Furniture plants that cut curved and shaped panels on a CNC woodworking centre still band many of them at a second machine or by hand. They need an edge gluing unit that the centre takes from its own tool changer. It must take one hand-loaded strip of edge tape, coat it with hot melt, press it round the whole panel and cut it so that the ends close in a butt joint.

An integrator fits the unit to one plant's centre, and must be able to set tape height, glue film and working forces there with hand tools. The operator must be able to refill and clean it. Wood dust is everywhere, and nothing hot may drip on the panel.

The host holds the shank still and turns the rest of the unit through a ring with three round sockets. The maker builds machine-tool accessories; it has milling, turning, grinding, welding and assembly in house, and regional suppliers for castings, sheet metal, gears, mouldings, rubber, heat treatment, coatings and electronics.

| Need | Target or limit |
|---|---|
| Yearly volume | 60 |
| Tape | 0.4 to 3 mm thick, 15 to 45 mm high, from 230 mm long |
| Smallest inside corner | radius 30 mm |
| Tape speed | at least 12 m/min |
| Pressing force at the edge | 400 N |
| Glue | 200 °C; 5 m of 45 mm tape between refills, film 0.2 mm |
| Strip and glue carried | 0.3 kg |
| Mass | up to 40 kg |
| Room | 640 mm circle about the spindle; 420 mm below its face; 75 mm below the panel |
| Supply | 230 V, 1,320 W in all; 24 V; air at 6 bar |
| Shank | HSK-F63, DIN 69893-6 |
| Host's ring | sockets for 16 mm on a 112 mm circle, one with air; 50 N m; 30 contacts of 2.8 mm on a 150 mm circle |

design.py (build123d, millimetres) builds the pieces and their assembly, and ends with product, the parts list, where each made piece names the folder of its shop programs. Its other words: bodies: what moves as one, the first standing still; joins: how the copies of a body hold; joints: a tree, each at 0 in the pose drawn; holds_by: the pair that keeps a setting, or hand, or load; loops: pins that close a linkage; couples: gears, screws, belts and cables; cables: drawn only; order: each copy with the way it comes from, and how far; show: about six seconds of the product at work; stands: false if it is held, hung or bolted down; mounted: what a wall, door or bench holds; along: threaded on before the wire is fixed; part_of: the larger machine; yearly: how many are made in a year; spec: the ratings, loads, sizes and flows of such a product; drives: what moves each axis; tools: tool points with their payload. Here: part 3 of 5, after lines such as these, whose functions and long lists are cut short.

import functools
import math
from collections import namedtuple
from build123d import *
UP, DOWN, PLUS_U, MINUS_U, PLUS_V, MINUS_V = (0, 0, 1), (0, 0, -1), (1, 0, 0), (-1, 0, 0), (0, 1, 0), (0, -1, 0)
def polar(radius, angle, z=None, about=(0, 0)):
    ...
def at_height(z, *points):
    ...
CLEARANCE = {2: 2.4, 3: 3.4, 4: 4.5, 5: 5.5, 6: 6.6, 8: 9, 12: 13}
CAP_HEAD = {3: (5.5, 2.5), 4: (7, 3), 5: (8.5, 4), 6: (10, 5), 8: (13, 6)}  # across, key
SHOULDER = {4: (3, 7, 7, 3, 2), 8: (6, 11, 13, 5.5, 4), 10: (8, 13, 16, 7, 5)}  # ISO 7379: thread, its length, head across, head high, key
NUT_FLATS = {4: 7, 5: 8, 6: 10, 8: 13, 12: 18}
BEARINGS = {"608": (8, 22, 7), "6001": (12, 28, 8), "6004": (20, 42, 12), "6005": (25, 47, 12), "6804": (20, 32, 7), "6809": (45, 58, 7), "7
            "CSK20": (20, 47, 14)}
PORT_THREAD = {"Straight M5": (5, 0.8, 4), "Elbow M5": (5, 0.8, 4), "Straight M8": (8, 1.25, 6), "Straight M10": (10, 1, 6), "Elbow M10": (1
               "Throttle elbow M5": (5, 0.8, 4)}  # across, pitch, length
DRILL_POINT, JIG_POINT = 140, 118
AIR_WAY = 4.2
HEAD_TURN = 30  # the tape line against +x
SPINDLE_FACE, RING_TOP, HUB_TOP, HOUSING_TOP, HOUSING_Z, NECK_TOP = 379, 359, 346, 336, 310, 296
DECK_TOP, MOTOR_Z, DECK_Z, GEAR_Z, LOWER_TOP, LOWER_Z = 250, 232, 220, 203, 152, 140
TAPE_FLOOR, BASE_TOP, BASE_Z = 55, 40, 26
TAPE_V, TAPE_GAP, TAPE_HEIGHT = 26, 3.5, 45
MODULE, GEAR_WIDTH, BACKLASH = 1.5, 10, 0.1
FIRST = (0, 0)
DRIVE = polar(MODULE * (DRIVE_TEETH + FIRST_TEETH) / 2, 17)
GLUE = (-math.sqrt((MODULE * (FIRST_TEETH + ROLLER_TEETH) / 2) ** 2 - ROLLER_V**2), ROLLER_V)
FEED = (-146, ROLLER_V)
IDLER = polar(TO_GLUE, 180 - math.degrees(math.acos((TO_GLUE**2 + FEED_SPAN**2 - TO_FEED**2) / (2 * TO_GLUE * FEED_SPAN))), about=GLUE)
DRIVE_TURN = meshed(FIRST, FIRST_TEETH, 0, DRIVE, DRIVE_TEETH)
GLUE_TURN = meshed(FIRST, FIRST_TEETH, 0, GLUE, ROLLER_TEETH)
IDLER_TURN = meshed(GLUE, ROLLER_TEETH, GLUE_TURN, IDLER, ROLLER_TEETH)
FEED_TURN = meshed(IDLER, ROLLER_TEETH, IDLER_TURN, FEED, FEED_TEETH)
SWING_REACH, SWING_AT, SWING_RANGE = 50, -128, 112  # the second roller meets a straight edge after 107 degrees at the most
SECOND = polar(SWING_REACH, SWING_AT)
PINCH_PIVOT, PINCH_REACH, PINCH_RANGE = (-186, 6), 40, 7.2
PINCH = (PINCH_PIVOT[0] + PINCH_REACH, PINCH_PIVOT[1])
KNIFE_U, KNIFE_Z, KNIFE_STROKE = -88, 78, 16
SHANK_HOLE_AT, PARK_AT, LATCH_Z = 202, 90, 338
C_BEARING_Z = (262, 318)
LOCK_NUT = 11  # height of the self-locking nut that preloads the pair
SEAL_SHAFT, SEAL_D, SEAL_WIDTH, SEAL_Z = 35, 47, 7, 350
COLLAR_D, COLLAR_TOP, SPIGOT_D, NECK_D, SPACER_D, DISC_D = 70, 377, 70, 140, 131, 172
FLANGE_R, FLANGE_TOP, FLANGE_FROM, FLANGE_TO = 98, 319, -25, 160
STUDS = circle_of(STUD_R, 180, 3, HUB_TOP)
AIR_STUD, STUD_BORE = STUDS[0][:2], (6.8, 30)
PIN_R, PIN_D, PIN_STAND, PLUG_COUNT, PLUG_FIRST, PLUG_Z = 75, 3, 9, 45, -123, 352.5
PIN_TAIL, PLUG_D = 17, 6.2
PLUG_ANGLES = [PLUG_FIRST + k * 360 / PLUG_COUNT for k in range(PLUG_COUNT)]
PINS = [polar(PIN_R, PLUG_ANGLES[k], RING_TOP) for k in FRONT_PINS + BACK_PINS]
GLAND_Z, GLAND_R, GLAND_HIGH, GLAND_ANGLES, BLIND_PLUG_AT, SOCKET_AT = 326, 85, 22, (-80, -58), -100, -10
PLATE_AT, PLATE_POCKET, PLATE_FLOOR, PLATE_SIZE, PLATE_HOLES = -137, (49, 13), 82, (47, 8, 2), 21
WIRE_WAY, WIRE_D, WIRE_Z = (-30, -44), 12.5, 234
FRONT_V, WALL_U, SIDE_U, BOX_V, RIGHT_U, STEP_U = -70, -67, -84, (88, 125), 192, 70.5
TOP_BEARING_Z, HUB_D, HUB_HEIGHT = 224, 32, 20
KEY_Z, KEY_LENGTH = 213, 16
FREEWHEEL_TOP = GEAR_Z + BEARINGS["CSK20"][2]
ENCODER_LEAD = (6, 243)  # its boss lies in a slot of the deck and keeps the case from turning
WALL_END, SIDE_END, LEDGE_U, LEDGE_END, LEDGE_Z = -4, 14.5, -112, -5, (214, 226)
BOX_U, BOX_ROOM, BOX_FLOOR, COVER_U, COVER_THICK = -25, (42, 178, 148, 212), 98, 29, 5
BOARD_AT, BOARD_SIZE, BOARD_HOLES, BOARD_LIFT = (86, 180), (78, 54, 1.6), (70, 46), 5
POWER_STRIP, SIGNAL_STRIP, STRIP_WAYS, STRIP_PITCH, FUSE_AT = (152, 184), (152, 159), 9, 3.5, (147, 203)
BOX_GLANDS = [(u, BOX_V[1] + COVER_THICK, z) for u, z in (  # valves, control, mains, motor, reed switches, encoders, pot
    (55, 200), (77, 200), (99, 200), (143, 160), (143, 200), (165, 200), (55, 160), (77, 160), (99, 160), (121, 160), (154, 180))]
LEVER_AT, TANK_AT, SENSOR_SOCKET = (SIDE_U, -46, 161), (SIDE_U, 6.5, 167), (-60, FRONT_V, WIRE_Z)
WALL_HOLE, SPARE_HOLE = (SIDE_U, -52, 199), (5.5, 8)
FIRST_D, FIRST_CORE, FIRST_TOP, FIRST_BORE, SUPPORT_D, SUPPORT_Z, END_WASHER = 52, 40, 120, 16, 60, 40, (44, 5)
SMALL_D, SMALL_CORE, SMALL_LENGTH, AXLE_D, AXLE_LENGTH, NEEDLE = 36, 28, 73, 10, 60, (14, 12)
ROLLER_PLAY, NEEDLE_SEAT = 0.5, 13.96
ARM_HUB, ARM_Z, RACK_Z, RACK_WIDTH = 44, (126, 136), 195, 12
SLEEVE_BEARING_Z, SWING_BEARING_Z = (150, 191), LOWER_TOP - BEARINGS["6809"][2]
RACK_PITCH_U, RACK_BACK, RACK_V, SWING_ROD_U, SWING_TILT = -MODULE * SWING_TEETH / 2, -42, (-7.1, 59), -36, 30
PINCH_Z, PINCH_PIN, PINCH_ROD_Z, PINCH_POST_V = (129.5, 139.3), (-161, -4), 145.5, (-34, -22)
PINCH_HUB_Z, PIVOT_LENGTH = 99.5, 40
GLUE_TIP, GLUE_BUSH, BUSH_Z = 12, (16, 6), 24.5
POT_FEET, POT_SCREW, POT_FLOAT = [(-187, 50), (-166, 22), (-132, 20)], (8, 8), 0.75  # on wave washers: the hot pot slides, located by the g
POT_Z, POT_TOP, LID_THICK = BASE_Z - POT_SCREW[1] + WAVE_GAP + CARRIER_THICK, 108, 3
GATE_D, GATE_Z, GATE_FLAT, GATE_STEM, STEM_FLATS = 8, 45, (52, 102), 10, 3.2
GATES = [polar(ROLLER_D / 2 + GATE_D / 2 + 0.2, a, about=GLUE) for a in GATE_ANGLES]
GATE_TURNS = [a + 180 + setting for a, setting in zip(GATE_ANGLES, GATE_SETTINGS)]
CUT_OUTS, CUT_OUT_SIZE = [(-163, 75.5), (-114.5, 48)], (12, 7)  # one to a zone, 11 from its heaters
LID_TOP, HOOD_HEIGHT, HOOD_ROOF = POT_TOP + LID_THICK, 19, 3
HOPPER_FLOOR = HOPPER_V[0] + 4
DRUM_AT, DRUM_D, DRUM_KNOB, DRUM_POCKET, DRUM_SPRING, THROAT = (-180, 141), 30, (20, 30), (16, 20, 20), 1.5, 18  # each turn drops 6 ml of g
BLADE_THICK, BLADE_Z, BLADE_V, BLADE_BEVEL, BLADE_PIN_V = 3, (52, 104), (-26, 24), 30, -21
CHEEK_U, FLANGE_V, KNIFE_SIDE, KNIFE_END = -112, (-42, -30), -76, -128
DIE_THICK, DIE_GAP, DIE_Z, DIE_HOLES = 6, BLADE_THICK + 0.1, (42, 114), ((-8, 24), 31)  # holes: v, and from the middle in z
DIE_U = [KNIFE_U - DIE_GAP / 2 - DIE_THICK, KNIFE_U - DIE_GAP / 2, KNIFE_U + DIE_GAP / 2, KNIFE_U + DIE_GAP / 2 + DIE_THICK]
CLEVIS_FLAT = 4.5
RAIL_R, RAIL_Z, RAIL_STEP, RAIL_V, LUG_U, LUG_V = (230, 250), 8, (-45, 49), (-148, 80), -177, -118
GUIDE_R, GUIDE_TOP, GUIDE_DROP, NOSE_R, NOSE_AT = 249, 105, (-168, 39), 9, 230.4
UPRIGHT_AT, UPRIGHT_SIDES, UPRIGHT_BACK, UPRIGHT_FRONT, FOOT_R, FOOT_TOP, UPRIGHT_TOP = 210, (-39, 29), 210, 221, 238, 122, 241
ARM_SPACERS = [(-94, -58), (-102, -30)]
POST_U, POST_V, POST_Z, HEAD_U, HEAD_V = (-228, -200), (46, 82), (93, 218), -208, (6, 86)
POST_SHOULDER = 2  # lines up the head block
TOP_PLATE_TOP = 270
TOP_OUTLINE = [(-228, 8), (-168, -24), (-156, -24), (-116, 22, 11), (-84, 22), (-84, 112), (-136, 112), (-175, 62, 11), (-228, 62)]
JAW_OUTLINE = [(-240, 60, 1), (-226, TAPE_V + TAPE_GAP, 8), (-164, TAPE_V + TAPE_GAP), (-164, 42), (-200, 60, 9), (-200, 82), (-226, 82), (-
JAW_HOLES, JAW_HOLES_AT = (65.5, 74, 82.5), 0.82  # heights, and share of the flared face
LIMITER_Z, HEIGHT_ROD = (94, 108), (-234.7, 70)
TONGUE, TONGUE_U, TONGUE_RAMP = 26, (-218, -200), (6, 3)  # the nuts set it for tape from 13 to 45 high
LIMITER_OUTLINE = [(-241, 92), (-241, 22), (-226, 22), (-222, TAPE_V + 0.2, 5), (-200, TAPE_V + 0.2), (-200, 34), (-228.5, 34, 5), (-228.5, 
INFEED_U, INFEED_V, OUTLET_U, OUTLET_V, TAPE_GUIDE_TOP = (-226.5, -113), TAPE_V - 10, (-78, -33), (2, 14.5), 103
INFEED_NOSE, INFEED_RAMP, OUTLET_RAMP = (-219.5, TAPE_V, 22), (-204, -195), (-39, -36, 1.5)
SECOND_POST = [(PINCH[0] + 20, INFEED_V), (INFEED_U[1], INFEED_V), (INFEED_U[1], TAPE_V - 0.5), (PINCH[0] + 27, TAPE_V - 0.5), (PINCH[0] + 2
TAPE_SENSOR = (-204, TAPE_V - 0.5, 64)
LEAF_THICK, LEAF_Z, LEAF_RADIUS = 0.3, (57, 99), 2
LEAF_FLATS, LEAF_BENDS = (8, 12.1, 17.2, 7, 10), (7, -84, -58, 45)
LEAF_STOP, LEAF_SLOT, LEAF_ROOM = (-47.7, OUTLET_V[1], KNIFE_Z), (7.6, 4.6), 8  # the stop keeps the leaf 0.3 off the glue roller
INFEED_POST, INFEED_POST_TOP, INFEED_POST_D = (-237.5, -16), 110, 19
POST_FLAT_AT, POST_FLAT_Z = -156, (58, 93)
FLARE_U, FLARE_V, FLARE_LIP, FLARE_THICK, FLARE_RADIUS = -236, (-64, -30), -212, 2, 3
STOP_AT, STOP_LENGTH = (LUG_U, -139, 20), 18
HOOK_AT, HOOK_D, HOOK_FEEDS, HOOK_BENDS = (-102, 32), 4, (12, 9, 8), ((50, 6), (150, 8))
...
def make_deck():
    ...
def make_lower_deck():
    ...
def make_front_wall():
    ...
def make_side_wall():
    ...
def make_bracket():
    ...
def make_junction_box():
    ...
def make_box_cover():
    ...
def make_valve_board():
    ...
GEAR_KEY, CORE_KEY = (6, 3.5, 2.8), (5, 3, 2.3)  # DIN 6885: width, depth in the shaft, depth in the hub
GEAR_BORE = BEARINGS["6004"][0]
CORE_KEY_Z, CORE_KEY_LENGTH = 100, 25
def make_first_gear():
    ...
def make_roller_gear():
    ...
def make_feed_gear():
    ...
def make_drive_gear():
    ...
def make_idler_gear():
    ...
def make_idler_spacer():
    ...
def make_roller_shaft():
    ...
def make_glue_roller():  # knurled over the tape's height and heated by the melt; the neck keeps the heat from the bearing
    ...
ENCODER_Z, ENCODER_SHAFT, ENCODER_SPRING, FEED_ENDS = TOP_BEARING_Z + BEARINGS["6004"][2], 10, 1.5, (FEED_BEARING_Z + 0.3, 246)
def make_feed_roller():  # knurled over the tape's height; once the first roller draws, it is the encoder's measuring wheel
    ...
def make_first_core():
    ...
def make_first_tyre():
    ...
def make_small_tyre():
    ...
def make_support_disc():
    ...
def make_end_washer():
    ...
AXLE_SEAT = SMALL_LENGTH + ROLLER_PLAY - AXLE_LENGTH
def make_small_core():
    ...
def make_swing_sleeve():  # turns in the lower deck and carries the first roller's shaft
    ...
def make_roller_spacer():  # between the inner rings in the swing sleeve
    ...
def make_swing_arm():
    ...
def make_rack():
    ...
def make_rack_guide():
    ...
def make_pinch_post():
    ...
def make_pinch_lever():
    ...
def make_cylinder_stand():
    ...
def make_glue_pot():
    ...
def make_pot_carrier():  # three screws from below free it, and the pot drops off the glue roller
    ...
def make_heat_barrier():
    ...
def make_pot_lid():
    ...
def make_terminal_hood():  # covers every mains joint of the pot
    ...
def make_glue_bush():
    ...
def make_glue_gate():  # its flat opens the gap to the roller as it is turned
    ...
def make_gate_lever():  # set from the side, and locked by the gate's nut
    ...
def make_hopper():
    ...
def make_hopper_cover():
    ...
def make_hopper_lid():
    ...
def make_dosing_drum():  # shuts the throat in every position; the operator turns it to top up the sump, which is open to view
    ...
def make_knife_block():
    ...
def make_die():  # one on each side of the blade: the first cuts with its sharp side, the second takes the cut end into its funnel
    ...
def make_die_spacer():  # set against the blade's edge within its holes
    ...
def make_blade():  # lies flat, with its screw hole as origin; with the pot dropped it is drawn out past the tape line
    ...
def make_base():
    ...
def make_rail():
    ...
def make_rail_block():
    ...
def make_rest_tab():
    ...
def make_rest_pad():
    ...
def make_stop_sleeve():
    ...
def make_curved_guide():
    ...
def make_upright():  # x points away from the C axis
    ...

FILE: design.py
def make_upright_arm():  # x points away from the C axis
    turned = lambda group: group._replace(seats=[Vector(p).rotate(Axis.Z, -UPRIGHT_AT) for p in group.seats])
    left, right = UPRIGHT_SIDES
    with BuildPart() as arm:
        with BuildSketch(level(UPRIGHT_TOP)):
            outline([(UPRIGHT_FRONT, left), (UPRIGHT_FRONT, right), (122, right), (93, 4), (93, left, 4)])
        extrude(amount=DECK_TOP - UPRIGHT_TOP)
        cleared(turned(UPRIGHT_SCREWS), turned(SPACER_SCREWS))
        holes(at_height(UPRIGHT_TOP, *PLUG_HOLES), UP, [(4, 0), (4, DECK_TOP - UPRIGHT_TOP)])
    return arm.part


def make_arm_spacer():
    with BuildPart() as spacer:
        with BuildSketch(Plane.XZ):
            tube(CLEARANCE[8], 16, 0, UPRIGHT_TOP - LEDGE_Z[1])
        revolve(axis=Axis.Z)
    return spacer.part


def make_jaw():
    flare = Vector(JAW_OUTLINE[1][:2]) - Vector(JAW_OUTLINE[0][:2])
    with BuildPart() as jaw:
        with BuildSketch(level(BASE_TOP)):
            outline(JAW_OUTLINE)
        extrude(amount=POST_Z[0] - BASE_TOP)
        with BuildSketch(level(BASE_TOP)):  # clears the rail
            between(-RAIL_R[1], -213, 0, RAIL_V[1] + 10)
        extrude(amount=RAIL_STEP[1] + 0.3 - BASE_TOP, mode=Mode.SUBTRACT)
        drilled([(TAPE_SENSOR[0], TAPE_V + TAPE_GAP, TAPE_SENSOR[2])], PLUS_V, 8.5, 14, JIG_POINT)  # the tape sensor looks into it
        drilled([Vector(*JAW_OUTLINE[0][:2], z) + flare * JAW_HOLES_AT for z in JAW_HOLES], tuple(flare.normalized().rotate(Axis.Z, 90)), 1.5, 4, JIG_POINT)
        cleared(JAW_SCREWS)
        dowelled(BASE_DOWELS, UP)
        dowelled(JAW_DOWELS, DOWN)
    return jaw.part


def make_post():
    with BuildPart() as post:
        with BuildSketch(across_v(POST_V[1])):
            outline([(POST_U[0], POST_Z[0]), (POST_U[1], POST_Z[0]), (POST_U[1], POST_Z[1] + POST_SHOULDER), (HEAD_U, POST_Z[1] + POST_SHOULDER), (HEAD_U, POST_Z[1]),
                     (POST_U[0] + 1, POST_Z[1]), (POST_U[0] + 1, 131), (POST_U[0], 131)])
        extrude(amount=POST_V[1] - POST_V[0])
        ported(POST_ELBOW, 13)
        ported(POST_FRONT, 13)
        ported(POST_SIDE, 21)
        threaded(POST_PLUGS, MINUS_U, 5, 4, further=21)
        tapped(JAW_SCREWS, POST_SCREW, HEAD_SCREW, POST_BLANKS, HOPPER_SCREWS, PROBE_PLUG_SCREW)
        dowelled(JAW_DOWELS, UP)
        dowelled(POST_DOWELS, DOWN)
    return post.part


def make_head_block():
    with BuildPart() as block:
        with BuildSketch(level(POST_Z[1])):
            outline([(POST_U[0], HEAD_V[0]), (HEAD_U, HEAD_V[0]), (HEAD_U, HEAD_V[1]), (POST_U[0] + 2, HEAD_V[1]), (POST_U[0], HEAD_V[1] - 18)])
        extrude(amount=DECK_TOP - POST_Z[1])
        threaded([(-219, HEAD_V[0], z) for z in (238, 225)], PLUS_V, 4, 7)
        cleared(POST_SCREW, HEAD_SCREW)
        tapped(TOP_HEAD_SCREW, HEAD_CLIP_SCREW)
        dowelled(POST_DOWELS, UP)
        dowelled(HEAD_DOWELS, DOWN)
    return block.part


def make_top_plate():
    with BuildPart() as plate:
        with BuildSketch(level(DECK_TOP)):
            outline(TOP_OUTLINE)
        extrude(amount=TOP_PLATE_TOP - DECK_TOP)
        threaded([(*HOOK_AT, TOP_PLATE_TOP)], DOWN, HOOK_D, HOOK_THREAD)
        cleared(TOP_SCREWS, TOP_HEAD_SCREW, POST_SCREW)
        dowelled(DECK_DOWELS + HEAD_DOWELS, UP)
    return plate.part


def make_hook():
    (lean, small), (curl, large), (stem, neck, tip) = *HOOK_BENDS, HOOK_FEEDS
    with BuildPart() as hook:
        with BuildLine(Plane.XZ):
            first = Line((0, 0), (0, stem))
            bend = JernArc(first @ 1, first % 1, small, -lean)
            second = Line(bend @ 1, bend @ 1 + (bend % 1) * neck)
            bow = JernArc(second @ 1, second % 1, large, curl)
            Line(bow @ 1, bow @ 1 + (bow % 1) * tip)
        with BuildSketch():
            Circle(HOOK_D / 2)
        sweep()
    return hook.part

def make_height_limiter():
    (mouth, end), foot = TONGUE_U, LIMITER_Z[0] - TONGUE
    with BuildPart() as limiter:
        with BuildSketch(level(LIMITER_Z[0])):
            outline(LIMITER_OUTLINE)
            with Locations(HEIGHT_ROD):
                Circle(CLEARANCE[5] / 2, mode=Mode.SUBTRACT)
        extrude(amount=LIMITER_Z[1] - LIMITER_Z[0])
        with BuildSketch(across_v(TAPE_V + TAPE_GAP - 0.2)):  # the tongue rides on the tape's upper edge
            outline([(mouth, LIMITER_Z[0]), (mouth, foot + TONGUE_RAMP[1]), (mouth + TONGUE_RAMP[0], foot), (end, foot), (end, LIMITER_Z[0])])
        extrude(amount=TAPE_GAP - 0.4)
        with BuildSketch(across_v(LIMITER_OUTLINE[0][1])):
            between(-250, -220, 99.4, 102.6)
        extrude(amount=9, mode=Mode.SUBTRACT)
    return limiter.part


def make_infeed_guide():  # the tape runs round its nose and up its ramp from the rail
    (mouth, end), step = INFEED_U, RAIL_STEP[1]
    with BuildPart() as guide:
        with BuildSketch(across_v(TAPE_V + TAPE_GAP)):
            outline([(mouth, BASE_TOP), (end, BASE_TOP), (end, TAPE_FLOOR), (INFEED_RAMP[1], TAPE_FLOOR), (INFEED_RAMP[0], step), (mouth, step)])
        extrude(amount=TAPE_V + TAPE_GAP - INFEED_V)
        with BuildSketch(level(step)):
            outline([(mouth, INFEED_V), (PINCH[0] - 20, INFEED_V), (PINCH[0] - 20, TAPE_V), INFEED_NOSE])
            outline(SECOND_POST)
        extrude(amount=TAPE_GUIDE_TOP - step)
        holes([(TAPE_SENSOR[0], TAPE_V, TAPE_SENSOR[2])], MINUS_V, [(8, 0), (8, TAPE_V - INFEED_V)])  # M8 x 1
        tapped(INFEED_SCREWS)
    return guide.part


def make_outlet_guide():
    start, crest, drop = OUTLET_RAMP
    with BuildPart() as guide:
        with BuildSketch(across_v(OUTLET_V[1])):
            between(*OUTLET_U, BASE_TOP, TAPE_GUIDE_TOP)
        extrude(amount=OUTLET_V[1] - OUTLET_V[0])
        with BuildSketch(across_v(TAPE_V + TAPE_GAP)):  # carries the tape from the pot's rim to the support disc
            outline([(start, BASE_TOP), (OUTLET_U[1], BASE_TOP), (OUTLET_U[1], TAPE_FLOOR), (crest, TAPE_FLOOR), (start, TAPE_FLOOR - drop)])
        extrude(amount=TAPE_V + TAPE_GAP - OUTLET_V[1])
        threaded([LEAF_STOP], MINUS_V, *SHOULDER[4][:2])
        tapped(OUTLET_SCREWS, LEAF_SCREWS)
    return guide.part


def make_presser_leaf():  # presses the tape on the glue roller with 3 to 9 N
    with BuildPart() as leaf:
        with BuildSketch(level(LEAF_Z[0])):
            strip((OUTLET_U[0], OUTLET_V[0]), 90, LEAF_FLATS, LEAF_BENDS, LEAF_RADIUS, LEAF_THICK)
        extrude(amount=LEAF_Z[1] - LEAF_Z[0])
        with BuildSketch(across_v(TAPE_V)):
            with Locations(LEAF_STOP[::2]):
                SlotOverall(*LEAF_SLOT)
        extrude(amount=TAPE_V - OUTLET_V[1], mode=Mode.SUBTRACT)
        cleared(LEAF_SCREWS._replace(length=1))
    return leaf.part


def make_infeed_post():
    with BuildPart() as post:
        with BuildSketch(Plane.XZ):
            tube(CLEARANCE[6], INFEED_POST_D, 0, INFEED_POST_TOP - RAIL_STEP[1], 0.6)
        revolve(axis=Axis.Z)
        with BuildSketch(across_u(INFEED_POST_D / 2 - 0.5)):
            between(-INFEED_POST_D, INFEED_POST_D, *(z - RAIL_STEP[1] for z in POST_FLAT_Z))
        extrude(amount=1, mode=Mode.SUBTRACT)
    return post.part


FLARE_FLATS = (FLARE_LIP - FLARE_U - FLARE_RADIUS - FLARE_THICK, GUIDE_TOP - FLARE_RADIUS - TAPE_FLOOR - 1)


def make_flare_plate():
    with BuildPart() as plate:
        with BuildSketch(across_v(FLARE_V[1])):
            strip((FLARE_LIP, GUIDE_TOP + FLARE_THICK), 180, FLARE_FLATS, (90,), FLARE_RADIUS, FLARE_THICK)
        extrude(amount=FLARE_V[1] - FLARE_V[0])
        cleared(FLARE_SCREWS)
    return plate.part


# ================================================================ pneumatics
def make_manifold():
    with BuildPart() as manifold:
        with BuildSketch(level(LOWER_Z)):
            between(MANIFOLD_U, RIGHT_U, 0, BOX_V[0])
        extrude(amount=DECK_Z - LOWER_Z)
        ported(ROW_ELBOWS, 22)
        ported(SWING_THROTTLES, 22)
        ported(ROW_STRAIGHTS, 22)
        for ports in (MANIFOLD_ELBOW, MANIFOLD_FRONT):
            ported(ports, ROW_V + 1)
        ported(MANIFOLD_UNDER, MANIFOLD_ROWS[0] - LOWER_Z + 2)
        for (at, way), depth in zip(MANIFOLD_PLUGS, (MANIFOLD_ROWS[1] - LOWER_Z + 1, RIGHT_U - MANIFOLD_ELBOW.seats[0][0])):  # to the regulator; from the supply to the tank
            threaded([at], opposite(way), 5, 4, further=depth)
        drilled([MANIFOLD_HOLE], PLUS_U, *SPARE_HOLE)
        threaded(MANIFOLD_BLANKS.seats[:1], PLUS_V, 5, MANIFOLD_BLANKS.length, further=ROW_V)
        threaded([REGULATOR_AT], MINUS_U, 10, 6, 1, 34)
        tapped(MANIFOLD_SCREWS, SHELF_SCREWS, MANIFOLD_BLANKS._replace(seats=MANIFOLD_BLANKS.seats[1:]))
    return manifold.part


def make_air_block():
    with BuildPart() as block:
        with BuildSketch(across_v(BLOCK_V[1])):
            outline([(BLOCK_U, BLOCK_Z[0]), (RIGHT_U, BLOCK_Z[0]), (RIGHT_U, BLOCK_Z[1], -8), (BLOCK_U, BLOCK_Z[1], 2)])
        extrude(amount=BLOCK_V[1] - BLOCK_V[0])
        with BuildSketch(across_v(BLOCK_V[0])):
            between(BLOCK_LUG[0], RIGHT_U, BLOCK_Z[0], BLOCK_LUG[2])
        extrude(amount=BLOCK_V[0] - BLOCK_LUG[1])
        ported(BLOCK_END, RIGHT_U - BLOCK_ELBOW.seats[0][0] - 3)
        ported(BLOCK_ELBOW, 12)
        ported(BLOCK_FRONT, 12)
        ported(BLOCK_TOP, BLOCK_Z[1] - GALLERY_Z)
        ported(LUG_ELBOW, COUPLER_AT[1] - BLOCK_LUG[1] + 3)
        threaded([COUPLER_AT], PLUS_U, 10, 4, 1, 11)
        cleared(BLOCK_SCREWS)
    return block.part


VALVE_PORTS = [(u, v, SHELF_Z[1]) for u in VALVE_U for v in (VALVE_SUPPLY_V, *VALVE_PORT_V)]


def make_valve_shelf():
    recess = VALVE_RING[0] + 2 * VALVE_RING[1] + 0.2
    with BuildPart() as shelf:
        with BuildSketch(across_v(SHELF_V[1])):
            outline([(RIGHT_U, SHELF_FLANGE[1]), SHELF_FLANGE, (SHELF_FLANGE[0], SHELF_Z[0], 6.5), (SHELF_END, SHELF_Z[0]), (SHELF_END, SHELF_Z[1]), (RIGHT_U, SHELF_Z[1])])
        extrude(amount=SHELF_V[1] - SHELF_V[0])
        ported(SHELF_UNDER, 10)
        ported(SHELF_SUPPLY, SHELF_END - VALVE_U[0] + 2)
        holes(VALVE_PORTS, DOWN, [(recess, 0), (recess, VALVE_RING_DEPTH)])
        drilled(VALVE_PORTS, DOWN, VALVE_WAY, 8)
        holes([(u + du, v, SHELF_Z[1]) for u in VALVE_U for du, v in VALVE_VENTS], DOWN, [(VALVE_WAY, 0), (VALVE_WAY, SHELF_Z[1] - SHELF_Z[0])])
        cleared(SHELF_SCREWS, VALVE_SCREWS)
    return shelf.part


# ================================================================ bought parts
def lathed(*corners):
    """Adds a round body to the open part, from the corners (radius, z) of its half section."""
    with BuildSketch(Plane.XZ) as section:
        outline(corners)
    revolve(section.sketch, axis=Axis.Z)


def hexagon(flats, z0, z1, mode=Mode.ADD):
    with BuildSketch(level(z0)) as section:
        RegularPolygon(flats / 2, 6, major_radius=False)
    extrude(section.sketch, amount=z1 - z0, mode=mode)


def rod(d, start, way, length, mode=Mode.ADD):
    add(Solid.make_cylinder(d / 2, length, Plane(facing(start, way))), mode=mode)


def brick(u0, u1, v0, v1, z0, z1, radius=0, mode=Mode.ADD):
    with BuildSketch(level(z0)) as section:
        between(u0, u1, v0, v1, radius)
    extrude(section.sketch, amount=z1 - z0, mode=mode)


@functools.cache
def make_screw(standard, d, length):
    shank = [(0, -length), (d / 2, -length, -min(0.12 * d, 0.6))]
    with BuildPart() as screw:
        if standard == "ISO4762":
            lathed(*shank, (d / 2, 0), (CAP_HEAD[d][0] / 2, 0), (CAP_HEAD[d][0] / 2, d, -0.1 * d), (0, d))
            hexagon(CAP_HEAD[d][1], 0.45 * d, d, Mode.SUBTRACT)
        elif standard == "ISO4017":
            lathed(*shank, (d / 2, 0), (0, 0))
            hexagon(NUT_FLATS[d], 0, {6: 4, 12: 7.5}[d])
        elif standard == "ISO10642":
            lathed(*shank, (d / 2, -0.62 * d), (1.12 * d, 0), (0, 0))
            hexagon(0.6 * d, -0.44 * d, 0, Mode.SUBTRACT)
        else:
            radius, height = (0.95 * d, 0.55 * d) if standard == "ISO7380" else (d, 0.8 * d)
            lathed(*shank, (d / 2, 0), (radius, 0), (radius, 0.3 * height), (0.55 * radius, height), (0, height))
            hexagon(0.6 * d, 0.3 * height, height, Mode.SUBTRACT)
    return screw.part


def make_shoulder_screw(d, length):  # ISO 7379; the origin is the shoulder's end
    thread, reach, head, height, key = SHOULDER[d]
    with BuildPart() as screw:
        lathed((0, -reach), (thread / 2, -reach, -0.06 * d), (thread / 2, 0), (d / 2 - 0.02, 0), (d / 2 - 0.02, length), (head / 2, length), (head / 2, length + height, -0.06 * d), (0, length + height))
        hexagon(key, length + 0.45 * height, length + height, Mode.SUBTRACT)
    return screw.part


def make_nut(d, height):
    with BuildPart() as nut:
        hexagon(NUT_FLATS[d], 0, height)
        rod(d, (0, 0, 0), UP, height, Mode.SUBTRACT)
    return nut.part


def make_ring(bore, outside, height):
    with BuildPart() as ring:
        lathed((bore / 2, 0), (outside / 2, 0), (outside / 2, height), (bore / 2, height))
    return ring.part


def make_bearing(name, inner):
    bore, outside, width = BEARINGS[name]
    split = bore + 0.32 * (outside - bore)
    return make_ring(bore, split, width) if inner else make_ring(split + 0.1, outside, width)


def make_pin(d, length, z0=0):
    with BuildPart() as pin:
        lathed((0, z0), (d / 2, z0, -0.1 * d), (d / 2, z0 + length, -0.1 * d), (0, z0 + length))
    return pin.part


def make_diamond_pin():  # the origin is the foot of its head, and x lies in line with the round dowel
    r, half, slope = DIAMOND[0] / 2, DIAMOND[1] / 2, math.tan(math.radians(DIAMOND_FLANK))
    tip = (math.sqrt(DIAMOND_HEAD ** 2 - DIAMOND_LAND ** 2) + DIAMOND_LAND / slope) / 2
    with BuildPart() as pin:
        lathed((0, -half), (r, -half, -0.6), (r, 0), (DIAMOND_HEAD / 2, 0), (DIAMOND_HEAD / 2, half, -0.6), (0, half))
        with BuildSketch():
            Circle(DIAMOND[0])
            Polygon((tip * slope, 0), (0, tip), (-tip * slope, 0), (0, -tip), mode=Mode.SUBTRACT)
        extrude(amount=half, mode=Mode.SUBTRACT)
    return pin.part


def make_key(key, length):
    with BuildPart() as part:
        with BuildSketch(Plane((0, 0, 0), x_dir=UP, z_dir=PLUS_U)):
            SlotOverall(length, key[0])
        extrude(amount=key[0])
    return part.part


def make_o_ring(bore, cord):
    with BuildPart() as ring:
        Torus((bore + cord) / 2, cord / 2)
    return ring.part


def make_lock_nut():  # GUK 6
    with BuildPart() as nut:
        lathed((15, 0), (19.5, 0, 1), (19.5, 3.5), (22.5, 3.5), (22.5, LOCK_NUT - 2), (18.8, LOCK_NUT), (15, LOCK_NUT))
        with PolarLocations(22.5, 4):
            Box(4, 5, 2 * LOCK_NUT, mode=Mode.SUBTRACT)
    return nut.part


def make_ball_plunger():  # the origin is the ball's crown
    with BuildPart() as plunger:
        lathed((0, 0), (2.2, 0, 1.4), (2.2, 1.5), (4, 1.5), (4, 17), (0, 17))
        hexagon(4, 14, 17, Mode.SUBTRACT)
    return plunger.part


def make_ring_plug():
    with BuildPart() as plug:
        lathed((0, -5), (PLUG_D / 2 + 0.04, -5, -0.5), (PLUG_D / 2 + 0.04, 0), (4.3, 0), (4.3, 0.5), (2.6, 1.2), (0, 1.4))
    return plug.part


def make_gland():
    with BuildPart() as gland:
        lathed((3.6, -8), (6, -8), (6, 5.5), (8.4, 5.5), (8.4, GLAND_HIGH - 5), (6, GLAND_HIGH), (3.6, GLAND_HIGH))
        hexagon(15, 0, 3.5)
        rod(7.2, (0, 0, -8), UP, GLAND_HIGH + 8, Mode.SUBTRACT)
    return gland.part


def make_blind_plug():
    with BuildPart() as plug:
        lathed((0, -6), (6, -6), (6, 0), (8, 0), (8, 3, 1), (0, 3))
        brick(-4.5, 4.5, -0.7, 0.7, 1.5, 3, mode=Mode.SUBTRACT)
    return plug.part


def make_wire_bush():
    with BuildPart() as bush:
        hexagon(22, 0, 2.5)
        lathed((0, -6), (8, -6), (8, 0), (10.5, 0), (10.5, 5, 1.5), (0, 5))
        rod(13, (0, 0, -6), UP, 11, Mode.SUBTRACT)
    return bush.part


def make_sensor_socket():
    with BuildPart() as socket:
        lathed((0, -6), (4, -6), (4, 0), (6.5, 0), (6.5, 4), (5, 4), (5, 11, -1), (0, 11))
    return socket.part


def make_service_socket():  # x points away from the C axis
    with BuildPart() as socket:
        brick(87.6, 102, -14, 14, FLANGE_TOP, 352, 1.5)
        rod(25, (102, 0, 332), PLUS_U, 13)
        rod(19, (115, 0, 332), PLUS_U, 5)
        rod(7, (109, 0, 322), DOWN, 15)
        rod(9, (109, 0, 314), DOWN, 4)
        for across in (-9, 9):
            rod(4, (93, across, FLANGE_TOP), UP, 9, Mode.SUBTRACT)
    return socket.part


MOTOR_SHAFT = 12


def make_motor_case():  # worm gear, motor and encoder; the origin is the output on the mounting face
    with BuildPart() as case:
        brick(-23.5, 56, -26, 32, 0, 50, 5)
        with BuildSketch(across_v(135)):
            between(-3, 57, 0.5, 60.5, -6)
        extrude(amount=103)
        rod(50, (27, 135, 30.5), PLUS_V, 24)
        rod(16, (57, 112, 30), PLUS_U, 14)
        rod(29.96, (0, 0, 0), DOWN, 3)
        rod(20.1, (0, 0, -3), UP, 43.1, Mode.SUBTRACT)
        for u, v, _ in MOTOR_SCREWS.seats:
            rod(5, (u - DRIVE[0], v - DRIVE[1], 0), UP, 11, Mode.SUBTRACT)
    return case.part


CLUTCH_TOP = GEAR_Z + GEAR_WIDTH + 5


def make_motor_output():
    end = CLUTCH_Z + 0.3 - MOTOR_Z
    with BuildPart() as output:
        lathed((0, end), (MOTOR_SHAFT / 2, end, -0.5), (MOTOR_SHAFT / 2, CLUTCH_TOP - MOTOR_Z), (10, CLUTCH_TOP - MOTOR_Z), (10, 40), (0, 40))
        brick(4.5, 7.5, -2, 2, end + 3, end + 23)
        rod(6, (0, 0, end), UP, 17, Mode.SUBTRACT)
    return output.part


def make_clutch_hub():
    with BuildPart() as hub:
        lathed((MOTOR_SHAFT / 2, CLUTCH_Z), (GEAR_BORE / 2, CLUTCH_Z), (GEAR_BORE / 2, GEAR_Z + GEAR_WIDTH), (21, GEAR_Z + GEAR_WIDTH), (21, CLUTCH_TOP), (MOTOR_SHAFT / 2, CLUTCH_TOP))
        brick(0, 7.8, -2, 2, CLUTCH_Z, CLUTCH_TOP, mode=Mode.SUBTRACT)
    return hub.part


def make_clutch_nut():
    with BuildPart() as nut:
        hexagon(26, CLUTCH_Z + 1, GEAR_Z - 2)
        rod(40, (0, 0, GEAR_Z - 2), UP, 2)
        rod(GEAR_BORE, (0, 0, CLUTCH_Z), UP, 20, Mode.SUBTRACT)
    return nut.part


def make_encoder_case():  # a wave spring under the top plate holds it on the bearing
    top = DECK_TOP - ENCODER_SPRING - ENCODER_Z
    with BuildPart() as case:
        lathed((15, 0), (20.9, 0), (20.9, top), (0, top), (0, 10.6), (9.5, 10.6), (9.5, 1.6), (15, 1.6))
        rod(ENCODER_LEAD[0], (-20, 0, ENCODER_LEAD[1] - ENCODER_Z), MINUS_U, 8)
    return case.part


def make_swing_cylinder():  # z is the way of the rod; the origin is the face of the wall
    with BuildPart() as cylinder:
        lathed((0, -22), (11, -22), (11, -3), (14.5, -3), (14.5, 0), (8, 0), (8, 11), (0, 11))
        brick(-12, 12, -12, 12, -64, -19, 1.5)
        brick(-3, 3, -15, -12, -60, -24)  # reed switches
        rod(8.1, (0, 0, -56), UP, 70, Mode.SUBTRACT)
        for _, v, _ in SWING_PORTS.seats:
            rod(10, (12, 0, v - FRONT_V), MINUS_U, 7, Mode.SUBTRACT)
    return cylinder.part


def make_swing_rod():
    end = RACK_V[0] - FRONT_V
    with BuildPart() as piston_rod:
        lathed((0, -4), (4, -4), (4, end), (3, end), (3, end + 10, -0.5), (0, end + 10))
    return piston_rod.part


def make_pinch_cylinder():  # the origin is the middle of its front face
    with BuildPart() as cylinder:
        with BuildSketch(across_v(0)):
            RectangleRounded(32, 32, 3)
        extrude(amount=30)
        rod(10.1, (0, 0, 0), MINUS_V, 24, Mode.SUBTRACT)
        for s in (-1, 1):
            rod(4, (s * 11, 0, s * 11), MINUS_V, 10, Mode.SUBTRACT)
        for _, v, z in PINCH_ELBOWS.seats:
            rod(5, (-16, v - PINCH_POST_V[0], z - PINCH_ROD_Z), PLUS_U, 5, Mode.SUBTRACT)
    return cylinder.part


def make_pinch_rod():
    reach = PINCH_PIN[1] - PINCH_POST_V[0]
    with BuildPart() as piston_rod:
        rod(10, (0, -23, 0), PLUS_V, 23 + reach + 6)
        rod(5, (0, reach, -6), UP, 12, Mode.SUBTRACT)
    return piston_rod.part


def make_knife_cylinder():  # the origin is the middle of its front face
    end = KNIFE_END - FLANGE_V[0]
    with BuildPart() as cylinder:
        with BuildSketch(across_v(0)):
            RectangleRounded(24, 56, 2)
        extrude(amount=-end)
        rod(12, (0, end, KNIFE_ELBOW.seats[0][2] - KNIFE_Z), PLUS_V, 9, Mode.SUBTRACT)
        for u, z, length in ((-6, 23, 4), (7, 19, 7), (0, -17, 16)):  # tie screws and the stroke stop
            rod(8, (u, end, z), MINUS_V, length)
            rod(4, (u, end - length, z), PLUS_V, 3, Mode.SUBTRACT)
        brick(12, 15, -70, -16, 14, 20)  # reed switches
        rod(12.1, (0, 0, 0), MINUS_V, 60, Mode.SUBTRACT)
        for z in (-20, 20):
            rod(6, (0, 0, z), MINUS_V, 13, Mode.SUBTRACT)
        rod(5, Vector(KNIFE_FRONT.seats[0]) - Vector(KNIFE_U, FLANGE_V[0], KNIFE_Z), DOWN, 4.6, Mode.SUBTRACT)
    return cylinder.part


REDUCER_LENGTH = KNIFE_END - KNIFE_ELBOW.seats[0][1]


def make_reducer():
    with BuildPart() as reducer:
        lathed((0, -7), (6, -7, -0.6), (6, 0), (7, 0), (7, 15), (4.5, 15), (4.5, REDUCER_LENGTH), (0, REDUCER_LENGTH))
        hexagon(19, 0, 7)
        rod(AIR_WAY, (0, 0, -7), UP, REDUCER_LENGTH + 7, Mode.SUBTRACT)
        rod(5, (0, 0, REDUCER_LENGTH), DOWN, 5, Mode.SUBTRACT)
    return reducer.part


def make_knife_rod():  # the bottom of its clevis pushes the blade, and the screw draws it back
    pin = BLADE_PIN_V - FLANGE_V[0]
    with BuildPart() as piston_rod:
        rod(12, (0, -59, 0), PLUS_V, 59 + pin + 5)
        brick(-DIE_GAP / 2, DIE_GAP / 2, BLADE_V[0] - FLANGE_V[0], pin + 6, -7, 7, mode=Mode.SUBTRACT)
        brick(CLEVIS_FLAT, 7, pin - 5, pin + 6, -7, 7, mode=Mode.SUBTRACT)
        rod(BLADE_SCREW.d, (0, pin, 0), MINUS_U, 7, Mode.SUBTRACT)
        rod(CLEARANCE[BLADE_SCREW.d], (0, pin, 0), PLUS_U, 7, Mode.SUBTRACT)
    return piston_rod.part


def make_air_tank():  # z points away from the side wall
    with BuildPart() as tank:
        lathed((0, -10), (4, -10), (4, 0), (8, 0), (8, 8), (46, 8, 2), (46, 28, 4), (30, 28), (28, 32, 1), (0, 32))
        rod(5, (TANK_PORT.seats[0][2] - TANK_AT[2], 0, 32), DOWN, 5, Mode.SUBTRACT)
    return tank.part


def make_clamp_lever():  # z points away from the side wall, the handle along -x
    with BuildPart() as lever:
        lathed((0, -26), (3, -26), (3, 0), (4.5, 0), (4.5, 12), (6, 12), (6, 24), (5, 24), (5, 30, -0.6), (0, 30))
        with BuildSketch(across_u(-54)):
            with Locations((0, 17)):
                RectangleRounded(13, 16, 4)
        extrude(amount=46)
        brick(-9, 0, -4, 4, 13, 21)
        hexagon(4, 27, 30, Mode.SUBTRACT)
    return lever.part


FITTING_SIZE = {"Straight M5": (8, 13, 0, 4), "Elbow M5": (8, 9, 17, 4), "Straight M8": (11, 15, 0, 6), "Straight M10": (13, 17, 0, 8), "Elbow M10": (13, 13, 25, 6), "Hexagon plug": (14, 0, 0, 0),
                "Throttle elbow M5": (8, 9, 17, 4)}  # across, out, arm, hose


@functools.cache
def make_fitting(kind):  # push-in fittings; an elbow's arm points along +x
    (thread, _, length), (body, out, arm, hose) = PORT_THREAD[kind], FITTING_SIZE[kind]
    with BuildPart() as fitting:
        rod(thread, (0, 0, 0), DOWN, length)
        hexagon(body, 0, 3.5)
        if arm:
            rod(body - 1.5, (0, 0, 3.5), UP, out - 3.5 + body / 2 - 0.5)
            rod(body - 2, (0, 0, out), PLUS_U, arm)
            rod(body, (0.45 * arm, 0, out), PLUS_U, 0.55 * arm - 2.2)
            rod(body + 0.5, (arm - 1, 0, out), PLUS_U, 1)
            rod(hose, (arm, 0, out), MINUS_U, arm - 1, Mode.SUBTRACT)
        elif hose:
            lathed((0, 3.5), (body / 2, 3.5), (body / 2, out - 2.2), (body / 2 - 1, out - 2.2), (body / 2 - 1, out - 1), (body / 2 + 0.2, out - 1), (body / 2 + 0.2, out), (0, out))
            rod(hose, (0, 0, 4), UP, out, Mode.SUBTRACT)
        if hose:
            rod(thread / 2, (0, 0, -length), UP, length + out, Mode.SUBTRACT)
        if kind == SWING_THROTTLES.kind:  # the needle's slotted head
            top = out + body / 2 - 0.5
            rod(4, (0, 0, top), UP, 1.5)
            brick(-2, 2, -0.4, 0.4, top + 0.5, top + 1.5, mode=Mode.SUBTRACT)
    return fitting.part


def make_coupler():  # the supply passes through its tee, whose branch points along +x; the cock opens the quick coupling, for air on the bench
    with BuildPart() as coupler:
        lathed((0, -4), (5, -4), (5, 0), (9, 0), (9, 40), (9.5, 40), (9.5, 66, -1), (8, 66), (8, 83), (6.5, 83), (6.5, 60), (0, 60))
        hexagon(20, 0, 19)
        hexagon(19, 40, 46)
        rod(12, (0, 0, 30), PLUS_U, 24)
        rod(8, (0, 0, 56), PLUS_U, 13)
        brick(13, 20, -3, 3, 45, 67, 1.5)
        rod(6, (24, 0, 30), MINUS_U, 14, Mode.SUBTRACT)
        rod(AIR_WAY, (24, 0, 30), MINUS_U, 24, Mode.SUBTRACT)
        rod(5, (0, 0, -4), UP, 37, Mode.SUBTRACT)
    return coupler.part


def make_regulator():  # sets the second roller's force; its elbow's arm points along +x
    with BuildPart() as regulator:
        lathed((0, -6), (5, -6), (5, 0), (6, 0), (6, 34), (3.5, 34), (3.5, 46), (6.5, 46), (6.5, 66), (5, 66), (5, 74), (7, 74), (7, 89, 4), (0, 89))
        hexagon(13, 0, 6)
        rod(13, (0, 0, 81), PLUS_U, 20)
        rod(8, (20, 0, 81), MINUS_U, 12, Mode.SUBTRACT)
    return regulator.part


def make_throttle():  # one-way throttle on a mounting stud; its branch points along +x
    with BuildPart() as throttle:
        lathed((0, -4), (2.5, -4), (2.5, 0), (5, 0), (5, 22), (4, 22), (4, 23), (5, 23), (5, 31), (3.5, 31), (3.5, 32), (4.5, 32), (4.5, 33), (2, 33), (2, 24), (0, 24))
        hexagon(10.5, 0, 3)
        rod(7, (0, 0, 15), PLUS_U, 22)
        rod(9, (10, 0, 15), PLUS_U, 10)
        rod(4, (22, 0, 15), MINUS_U, 9, Mode.SUBTRACT)
    return throttle.part


def make_valve():  # the origin is the middle of its foot's front edge
    with BuildPart() as valve:
        brick(-7.5, 7.5, 0, 34, 0, 47, 0.8)
        brick(-7, 7, -21, 0, 28, 46.5)
        brick(-6.5, 6.5, -17, 0, 3, 18)
        brick(-7.5, 7.5, -37, -21, 27, 46, 1)
        brick(-6, 6, -35, -23, 16, 27, 2)
        rod(9, (0, -29, 16), DOWN, 6)
        rod(5, (0, -37, 38), MINUS_V, 1)
        for v in (6, -12):
            rod(4.5, (-6, v, 12), MINUS_U, 2)
        for v in VALVE_SCREW_V:
            rod(3, (0, v, 0), UP, 9, Mode.SUBTRACT)
        for u, v in (*((0, v) for v in (VALVE_SUPPLY_V, *VALVE_PORT_V)), *VALVE_VENTS):
            rod(VALVE_WAY, (u, v, 0), UP, 4, Mode.SUBTRACT)
    return valve.part


def make_pinch_valve():
    with BuildPart() as valve:
        brick(-6, 6, -24, 24, 0, 6, 1)
        brick(-7.5, 7.5, -15, 15, 0, 30, 1)
        for v in (-20, 20):
            rod(3.4, (0, v, 0), UP, 6, Mode.SUBTRACT)
        for v, z in PINCH_VALVE_PORTS:
            rod(4, (7.5, v, z), MINUS_U, 6, Mode.SUBTRACT)
    return valve.part


def make_sensor_plug():  # x points away from the C axis
    with BuildPart() as plug:
        brick(177, 193, -24, 7, 0, 15, 2)
        rod(13, (185, -8, 15), UP, 5)
        rod(12, (185, 7, 7), PLUS_V, 20)
        for r, t in PLUG_HOLES:
            holes([(r, t, 0)], UP, [(4.5, 0), (4.5, 10), (7.5, 10), (7.5, 25)])
    return plug.part


def make_terminal_strip():
    with BuildPart() as terminals:
        brick(-24, 24, -9, 9, 0, 6.5)
        for k in range(STRIP_WAYS):
            middle = (k - (STRIP_WAYS - 1) / 2) * STRIP_PITCH
            brick(middle - 1.6, middle + 1.6, -9, 9, 6.5, 15)
        for u in (-20, 20):
            rod(3.4, (u, 0, 0), UP, 6.5, Mode.SUBTRACT)
    return terminals.part


def make_fuse_holder():
    with BuildPart() as holder:
        brick(-18, 18, -7, 7, 0, 6.5)
        for side in (-1, 1):
            brick(-12, 12, 3.7 * side - 3.3, 3.7 * side + 3.3, 6.5, 15, 1)
        for u in (-15, 15):
            rod(3.4, (u, 0, 0), UP, 6.5, Mode.SUBTRACT)
    return holder.part


def make_pot_terminals():  # the origin is its screw
    with BuildPart() as terminals:
        brick(-3, 11, -9, 9, 0, 4)
        for way in (-1, 0, 1):
            brick(3, 11, 6 * way - 2.8, 6 * way + 2.8, 4, 9)
        rod(CLEARANCE[3], (0, 0, 0), UP, 4, Mode.SUBTRACT)
    return terminals.part


def make_pot_plug():
    with BuildPart() as plug:
        lathed((0, -7), (6, -7), (6, 0), (7.5, 0), (7.5, 6), (6.5, 6), (6.5, 8), (8, 8), (8, 24), (4.5, 32), (0, 32))
    return plug.part


def make_probe_plug():  # the origin is its screw
    with BuildPart() as plug:
        brick(-6.5, 6.5, -16, 8, 0, 12, 1.5)
        rod(CLEARANCE[4], (0, 0, 0), UP, 12, Mode.SUBTRACT)
    return plug.part


def make_cable_clip():  # the origin is its screw, and the cable runs along x
    reach, lift = CLIP_LOOP
    with BuildPart() as clip:
        with BuildSketch():
            Circle(5)
            between(-5, 5, 0, reach)
            Circle(3.2, mode=Mode.SUBTRACT)
        extrude(amount=CLIP_THICK)
        rod(8, (-5, reach, lift), PLUS_U, 10)
        rod(6, (-5, reach, lift), PLUS_U, 10, Mode.SUBTRACT)
    return clip.part


def make_drain_plug():
    with BuildPart() as plug:
        lathed((0, -7), (6, -7, -0.8), (6, 1), (0, 1))
        hexagon(6, -3, 1, Mode.SUBTRACT)
    return plug.part


def make_thumb_screw():
    with BuildPart() as screw:
        lathed((0, -10), (2, -10, -0.5), (2, 0), (8, 0), (8, 3.5, -0.5), (0, 3.5))
    return screw.part


def make_cartridge(d, length, sleeve):  # heater or probe; the sleeve takes its leads through the lid
    with BuildPart() as cartridge:
        lathed((0, -length), (d / 2 - 0.02, -length, -0.1 * d), (d / 2 - 0.02, 0), (sleeve / 2, 0), (sleeve / 2, LID_THICK + 1), (0, LID_THICK + 1))
    return cartridge.part


def make_cut_out():
    d, height = CUT_OUT_SIZE
    with BuildPart() as switch:
        lathed((0, -6), (2, -6), (2, 0), (d / 2, 0), (d / 2, height, -0.5), (0, height))
    return switch.part


# ================================================================ places
HEAD = Rot(0, 0, HEAD_TURN)


def on(centre, z=0, turn=0):
    """A place on an upright axis of the head."""
    return HEAD * Pos(*centre[:2], z) * Rot(0, 0, turn)


def radial(radius, angle, z):
    return HEAD * facing(polar(radius, angle, z), polar(1, angle, 0))


def screws(standard, d, length):
    return [HEAD * facing(p, opposite(s.way)) * make_screw(standard, d, length) for s in SCREWS if (s.standard, s.d, s.length) == (standard, d, length) for p in s.seats]


def fittings(kind):
    return [HEAD * facing(p, f.way, f.arm) * make_fitting(kind) for f in FITTINGS if f.kind == kind for p in f.seats]


def several(piece, places):
    return [place * piece for place in places]


SHAFTS = [(FIRST, 0), (GLUE, GLUE_TURN), (FEED, FEED_TURN)]
KEYED = SHAFTS[:2]
SMALL_ROLLERS = [(SECOND, ARM_Z[0]), (PINCH, PINCH_Z[0])]
SMALL_FEET = [(centre, z - ROLLER_PLAY - SMALL_LENGTH) for centre, z in SMALL_ROLLERS]
SWING_PLACE = HEAD * facing((SWING_ROD_U, FRONT_V, RACK_Z), PLUS_V, SWING_PORT_WAY)
PINCH_PLACE = HEAD * Pos(PINCH_PIN[0], PINCH_POST_V[0], PINCH_ROD_Z)
KNIFE_PLACE = HEAD * Pos(KNIFE_U, FLANGE_V[0], KNIFE_Z)
DRUM_PLACE = HEAD * facing((DRUM_AT[0], HOPPER_FLOOR, DRUM_AT[1]), PLUS_V, UP)

if __name__ == "__main__":
    assembly = Compound(children=[
        HEAD * make_shank(),  # Shank-1
        HEAD * make_collar(),  # Collar-1
        HEAD * make_coupling_housing(),  # Coupling housing-1
        HEAD * make_contact_ring(),  # Contact ring-1

        *several(make_contact_pin(), [on(p, RING_TOP) for p in PINS]),  # Contact pin
        *several(make_drive_stud(), [on(p, HUB_TOP) for p in STUDS]),  # Drive stud
        HEAD * make_spacer_ring(),  # Spacer ring-1
        HEAD * make_neck(),  # Neck-1
        on(FIRST, C_BEARING_Z[0] + BEARINGS["7006"][2]) * make_bearing_sleeve(),  # Bearing sleeve-1
        on(FIRST, DECK_TOP) * make_retaining_ring(),  # Retaining ring-1
        radial(PLATE_FLOOR, PLATE_AT, GLAND_Z) * make_rating_plate(),  # Rating plate-1
        HEAD * make_deck(),  # Deck-1
        HEAD * make_lower_deck(),  # Lower deck-1
        HEAD * make_front_wall(),  # Front wall-1
        HEAD * make_side_wall(),  # Side wall-1
        HEAD * make_bracket(),  # Bracket-1
        HEAD * make_junction_box(),  # Junction box-1
        HEAD * make_box_cover(),  # Box cover-1
        HEAD * facing((BOARD_AT[0], BOX_FLOOR + BOARD_LIFT, BOARD_AT[1]), PLUS_V) * make_valve_board(),  # Valve board-1
        on(DRIVE, GEAR_Z, DRIVE_TURN) * make_drive_gear(),  # Drive gear-1
        on(FIRST, GEAR_Z) * make_first_gear(),  # First gear-1
        on(GLUE, GEAR_Z, GLUE_TURN) * make_roller_gear(),  # Roller gear-1
        on(FEED, GEAR_Z, FEED_TURN) * make_feed_gear(),  # Feed gear-1
        on(IDLER, GEAR_Z, IDLER_TURN) * make_idler_gear(),  # Idler gear-1
        on(IDLER, IDLER_BEARING_Z + BEARINGS["608"][2]) * make_idler_spacer(),  # Idler spacer-1
        HEAD * make_roller_shaft(),  # Roller shaft-1
        on(GLUE, 0, GLUE_TURN) * make_glue_roller(),  # Glue roller-1
        on(FEED, 0, FEED_TURN) * make_feed_roller(),  # Feed roller-1
        on(FIRST, TAPE_FLOOR) * make_first_core(),  # First core-1
        on(FIRST, TAPE_FLOOR) * make_first_tyre(),  # First tyre-1
        on(FIRST, SUPPORT_Z) * make_support_disc(),  # Support disc-1
        on(FIRST, SUPPORT_Z - END_WASHER[1]) * make_end_washer(),  # End washer-1
        *several(make_small_core(), [on(*foot) for foot in SMALL_FEET]),  # Small core
        *several(make_small_tyre(), [on(*foot) for foot in SMALL_FEET]),  # Small tyre
        HEAD * make_swing_sleeve(),  # Swing sleeve-1
        on(FIRST, SLEEVE_BEARING_Z[0] + BEARINGS["6804"][2]) * make_roller_spacer(),  # Roller spacer-1
        on(FIRST, ARM_Z[0], SWING_AT) * make_swing_arm(),  # Swing arm-1
        on(FIRST, RACK_Z) * make_rack(),  # Rack-1
        HEAD * make_rack_guide(),  # Rack guide-1
        on(PINCH_PIVOT, BASE_TOP) * make_pinch_post(),  # Pinch post-1
        on(PINCH_PIVOT, PINCH_Z[0]) * make_pinch_lever(),  # Pinch lever-1
        HEAD * make_cylinder_stand(),  # Cylinder stand-1
        HEAD * make_glue_pot(),  # Glue pot-1
        HEAD * make_pot_carrier(),  # Pot carrier-1
        HEAD * make_heat_barrier(),  # Heat barrier-1
        HEAD * make_pot_lid(),  # Pot lid-1
        HEAD * make_terminal_hood(),  # Terminal hood-1
        on(GLUE, BUSH_Z) * make_glue_bush(),  # Glue bush-1
        *several(make_glue_gate(), [on(p, GATE_Z, turn) for p, turn in zip(GATES, GATE_TURNS)]),  # Glue gate
        *several(make_gate_lever(), [on(p, LID_TOP, turn + 90) for p, turn in zip(GATES, GATE_TURNS)]),  # Gate lever
        HEAD * make_hopper(),  # Hopper-1
        HEAD * make_hopper_cover(),  # Hopper cover-1
        HEAD * make_hopper_lid(),  # Hopper lid-1
        DRUM_PLACE * make_dosing_drum(),  # Dosing drum-1
        HEAD * make_knife_block(),  # Knife block-1
        *several(make_die(), [on((u, 0)) for u in DIE_U[::2]]),  # Die
        *several(make_die_spacer(), [on((DIE_U[1], 0), KNIFE_Z + side * DIE_HOLES[1]) for side in (-1, 1)]),  # Die spacer
        HEAD * facing((KNIFE_U - BLADE_THICK / 2, BLADE_PIN_V, KNIFE_Z), PLUS_U, PLUS_V) * make_blade(),  # Blade-1
        HEAD * make_base(),  # Base-1
        HEAD * make_rail(),  # Rail-1
        HEAD * make_rail_block(),  # Rail block-1
        HEAD * make_rest_tab(),  # Rest tab-1
        HEAD * make_rest_pad(),  # Rest pad-1
        HEAD * facing(STOP_AT, PLUS_U) * make_stop_sleeve(),  # Stop sleeve-1
        HEAD * make_curved_guide(),  # Curved guide-1
        on(FIRST, 0, UPRIGHT_AT) * make_upright(),  # Upright-1
        on(FIRST, 0, UPRIGHT_AT) * make_upright_arm(),  # Upright arm-1
        *several(make_arm_spacer(), [on(p, LEDGE_Z[1]) for p in ARM_SPACERS]),  # Arm spacer
        HEAD * make_jaw(),  # Jaw-1
        HEAD * make_post(),  # Post-1
        HEAD * make_head_block(),  # Head block-1
        HEAD * make_top_plate(),  # Top plate-1
        on(HOOK_AT, TOP_PLATE_TOP - HOOK_THREAD, -HEAD_TURN) * make_hook(),  # Hook-1
        HEAD * make_height_limiter(),  # Height limiter-1
        HEAD * make_infeed_guide(),  # Infeed guide-1
        HEAD * make_outlet_guide(),  # Outlet guide-1
        HEAD * make_presser_leaf(),  # Presser leaf-1
        on(INFEED_POST, RAIL_STEP[1], POST_FLAT_AT) * make_infeed_post(),  # Infeed post-1
        HEAD * make_flare_plate(),  # Flare plate-1
        HEAD * make_manifold(),  # Manifold-1
        HEAD * make_air_block(),  # Air block-1
        HEAD * make_valve_shelf(),  # Valve shelf-1
        *several(make_bearing("7006", True), [on(FIRST, z) for z in C_BEARING_Z]),  # Inner ring 7006
        *several(make_bearing("7006", False), [on(FIRST, z) for z in C_BEARING_Z]),  # Outer ring 7006
        *several(make_bearing("6004", True), [on(centre, TOP_BEARING_Z) for centre, _ in SHAFTS]),  # Inner ring 6004
        *several(make_bearing("6004", False), [on(centre, TOP_BEARING_Z) for centre, _ in SHAFTS]),  # Outer ring 6004
        on(GLUE, LOWER_Z) * make_bearing("6005", True),  # Inner ring 6005-1
        on(GLUE, LOWER_Z) * make_bearing("6005", False),  # Outer ring 6005-1
        *several(make_bearing("6804", True), [on(FIRST, z) for z in SLEEVE_BEARING_Z]),  # Inner ring 6804
        *several(make_bearing("6804", False), [on(FIRST, z) for z in SLEEVE_BEARING_Z]),  # Outer ring 6804
        on(FIRST, SWING_BEARING_Z) * make_bearing("6809", True),  # Inner ring 6809-1
        on(FIRST, SWING_BEARING_Z) * make_bearing("6809", False),  # Outer ring 6809-1
        on(FEED, FEED_BEARING_Z) * make_bearing("6001", True),  # Inner ring 6001-1
        on(FEED, FEED_BEARING_Z) * make_bearing("6001", False),  # Outer ring 6001-1
        on(IDLER, IDLER_BEARING_Z) * make_bearing("608", True),  # Inner ring 608-1
        on(IDLER, IDLER_BEARING_Z) * make_bearing("608", False),  # Outer ring 608-1
        on(FEED, GEAR_Z) * make_bearing("CSK20", True),  # Freewheel inner-1
        on(FEED, GEAR_Z) * make_bearing("CSK20", False),  # Freewheel outer-1
        on(FEED, FREEWHEEL_TOP) * make_ring(20.1, 26, TOP_BEARING_Z - FREEWHEEL_TOP),  # Distance ring-1
        *several(make_ring(AXLE_D, *NEEDLE), [on(centre, z + dz) for centre, z in SMALL_FEET for dz in (AXLE_SEAT + 0.5, SMALL_LENGTH - NEEDLE[1] - 0.5)]),  # Needle bearing
        *several(make_shoulder_screw(AXLE_D, AXLE_LENGTH), [HEAD * facing((*centre, z), DOWN) for centre, z in SMALL_ROLLERS]),  # Roller axle
        on(PINCH_PIVOT, PINCH_HUB_Z) * make_shoulder_screw(AXLE_D, PIVOT_LENGTH),  # Lever pivot-1
        HEAD * facing(LEAF_STOP, PLUS_V) * make_shoulder_screw(4, LEAF_ROOM),  # Leaf stop-1
        *several(make_shoulder_screw(*POT_SCREW), [HEAD * facing((*p, BASE_Z), DOWN) for p in POT_FEET]),  # Pot screw
        *several(make_ring(8.4, 16, 0.5), [on(p, BASE_Z - POT_SCREW[1] + 0.1) for p in POT_FEET]),  # Wave washer
        on(FIRST, C_BEARING_Z[0] - LOCK_NUT) * make_lock_nut(),  # Lock nut-1
        on(FIRST, SEAL_Z) * make_ring(SEAL_SHAFT, SEAL_D, SEAL_WIDTH),  # Lip seal-1
        radial(SEAL_SHAFT / 2, 0, LATCH_Z) * make_ball_plunger(),  # Ball plunger-1
        *several(make_o_ring(*O_RING), [on(AIR_STUD, z) for z in (NECK_TOP + O_RING_DEPTH / 2, HOUSING_Z - O_RING_DEPTH / 2)]),  # Air seal
        *several(make_o_ring(*VALVE_RING), [on(p, SHELF_Z[1] - VALVE_RING_DEPTH / 2) for p in VALVE_PORTS]),  # Valve seal
        *several(make_ring_plug(), [radial(DISC_D / 2, a, PLUG_Z) for a in PLUG_ANGLES]),  # Ring plug
        *several(make_gland(), [radial(GLAND_R, a, GLAND_Z) for a in GLAND_ANGLES] + [HEAD * facing(p, PLUS_V) for p in BOX_GLANDS]),  # Gland
        radial(GLAND_R, BLIND_PLUG_AT, GLAND_Z) * Rot(0, 0, -20) * make_blind_plug(),  # Blind plug-1
        on(FIRST, 0, SOCKET_AT) * make_service_socket(),  # Service socket-1
        HEAD * facing((WIRE_WAY[0], FRONT_V, WIRE_Z), MINUS_V) * make_wire_bush(),  # Wire bush-1
        HEAD * facing(SENSOR_SOCKET, MINUS_V) * make_sensor_socket(),  # Sensor socket-1
        on(FIRST, DECK_TOP, UPRIGHT_AT) * make_sensor_plug(),  # Sensor plug-1
        on(DRIVE, MOTOR_Z) * make_motor_case(),  # Motor case-1
        on(DRIVE, MOTOR_Z) * make_motor_output(),  # Motor output-1
        on(DRIVE) * make_clutch_hub(),  # Clutch hub-1
        on(DRIVE) * make_clutch_nut(),  # Clutch nut-1
        on(DRIVE, CLUTCH_Z - 1.6) * make_ring(6.4, 18, 1.6),  # Clutch washer-1
        *several(make_key(GEAR_KEY, KEY_LENGTH), [on(centre, KEY_Z, turn) * Pos(GEAR_BORE / 2 - GEAR_KEY[1], 0, 0) for centre, turn in KEYED]),  # Gear key
        on((FIRST_BORE / 2 - CORE_KEY[1], 0), CORE_KEY_Z) * make_key(CORE_KEY, CORE_KEY_LENGTH),  # Core key-1
        *several(make_ring(20.1, 26, 1), [on(centre, GEAR_Z + HUB_HEIGHT) for centre, _ in KEYED]),  # Shim
        *several(make_ring(8.4, 24, 2), [on(centre, SHAFT_SEAT - 2) for centre, _ in KEYED]),  # Shaft washer
        on(FEED, ENCODER_Z) * make_encoder_case(),  # Encoder case-1
        on(FEED, FEED_SCREW.seats[0][2]) * make_ring(*FOOT_WASHER),  # Foot washer-1
        on(FEED, ENCODER_Z + 2) * make_ring(ENCODER_SHAFT, 18, 8),  # Encoder wheel-1
        on(FEED, DECK_TOP - ENCODER_SPRING) * make_ring(34, 41, ENCODER_SPRING),  # Wave spring-1
        SWING_PLACE * make_swing_cylinder(),  # Swing cylinder-1
        SWING_PLACE * make_swing_rod(),  # Swing rod-1
        PINCH_PLACE * make_pinch_cylinder(),  # Pinch cylinder-1
        PINCH_PLACE * make_pinch_rod(),  # Pinch rod-1
        on(PINCH_PIN, PINCH_ROD_Z - 15) * make_pin(5, 20),  # Pinch pin-1
        KNIFE_PLACE * make_knife_cylinder(),  # Knife cylinder-1
        KNIFE_PLACE * make_knife_rod(),  # Knife rod-1
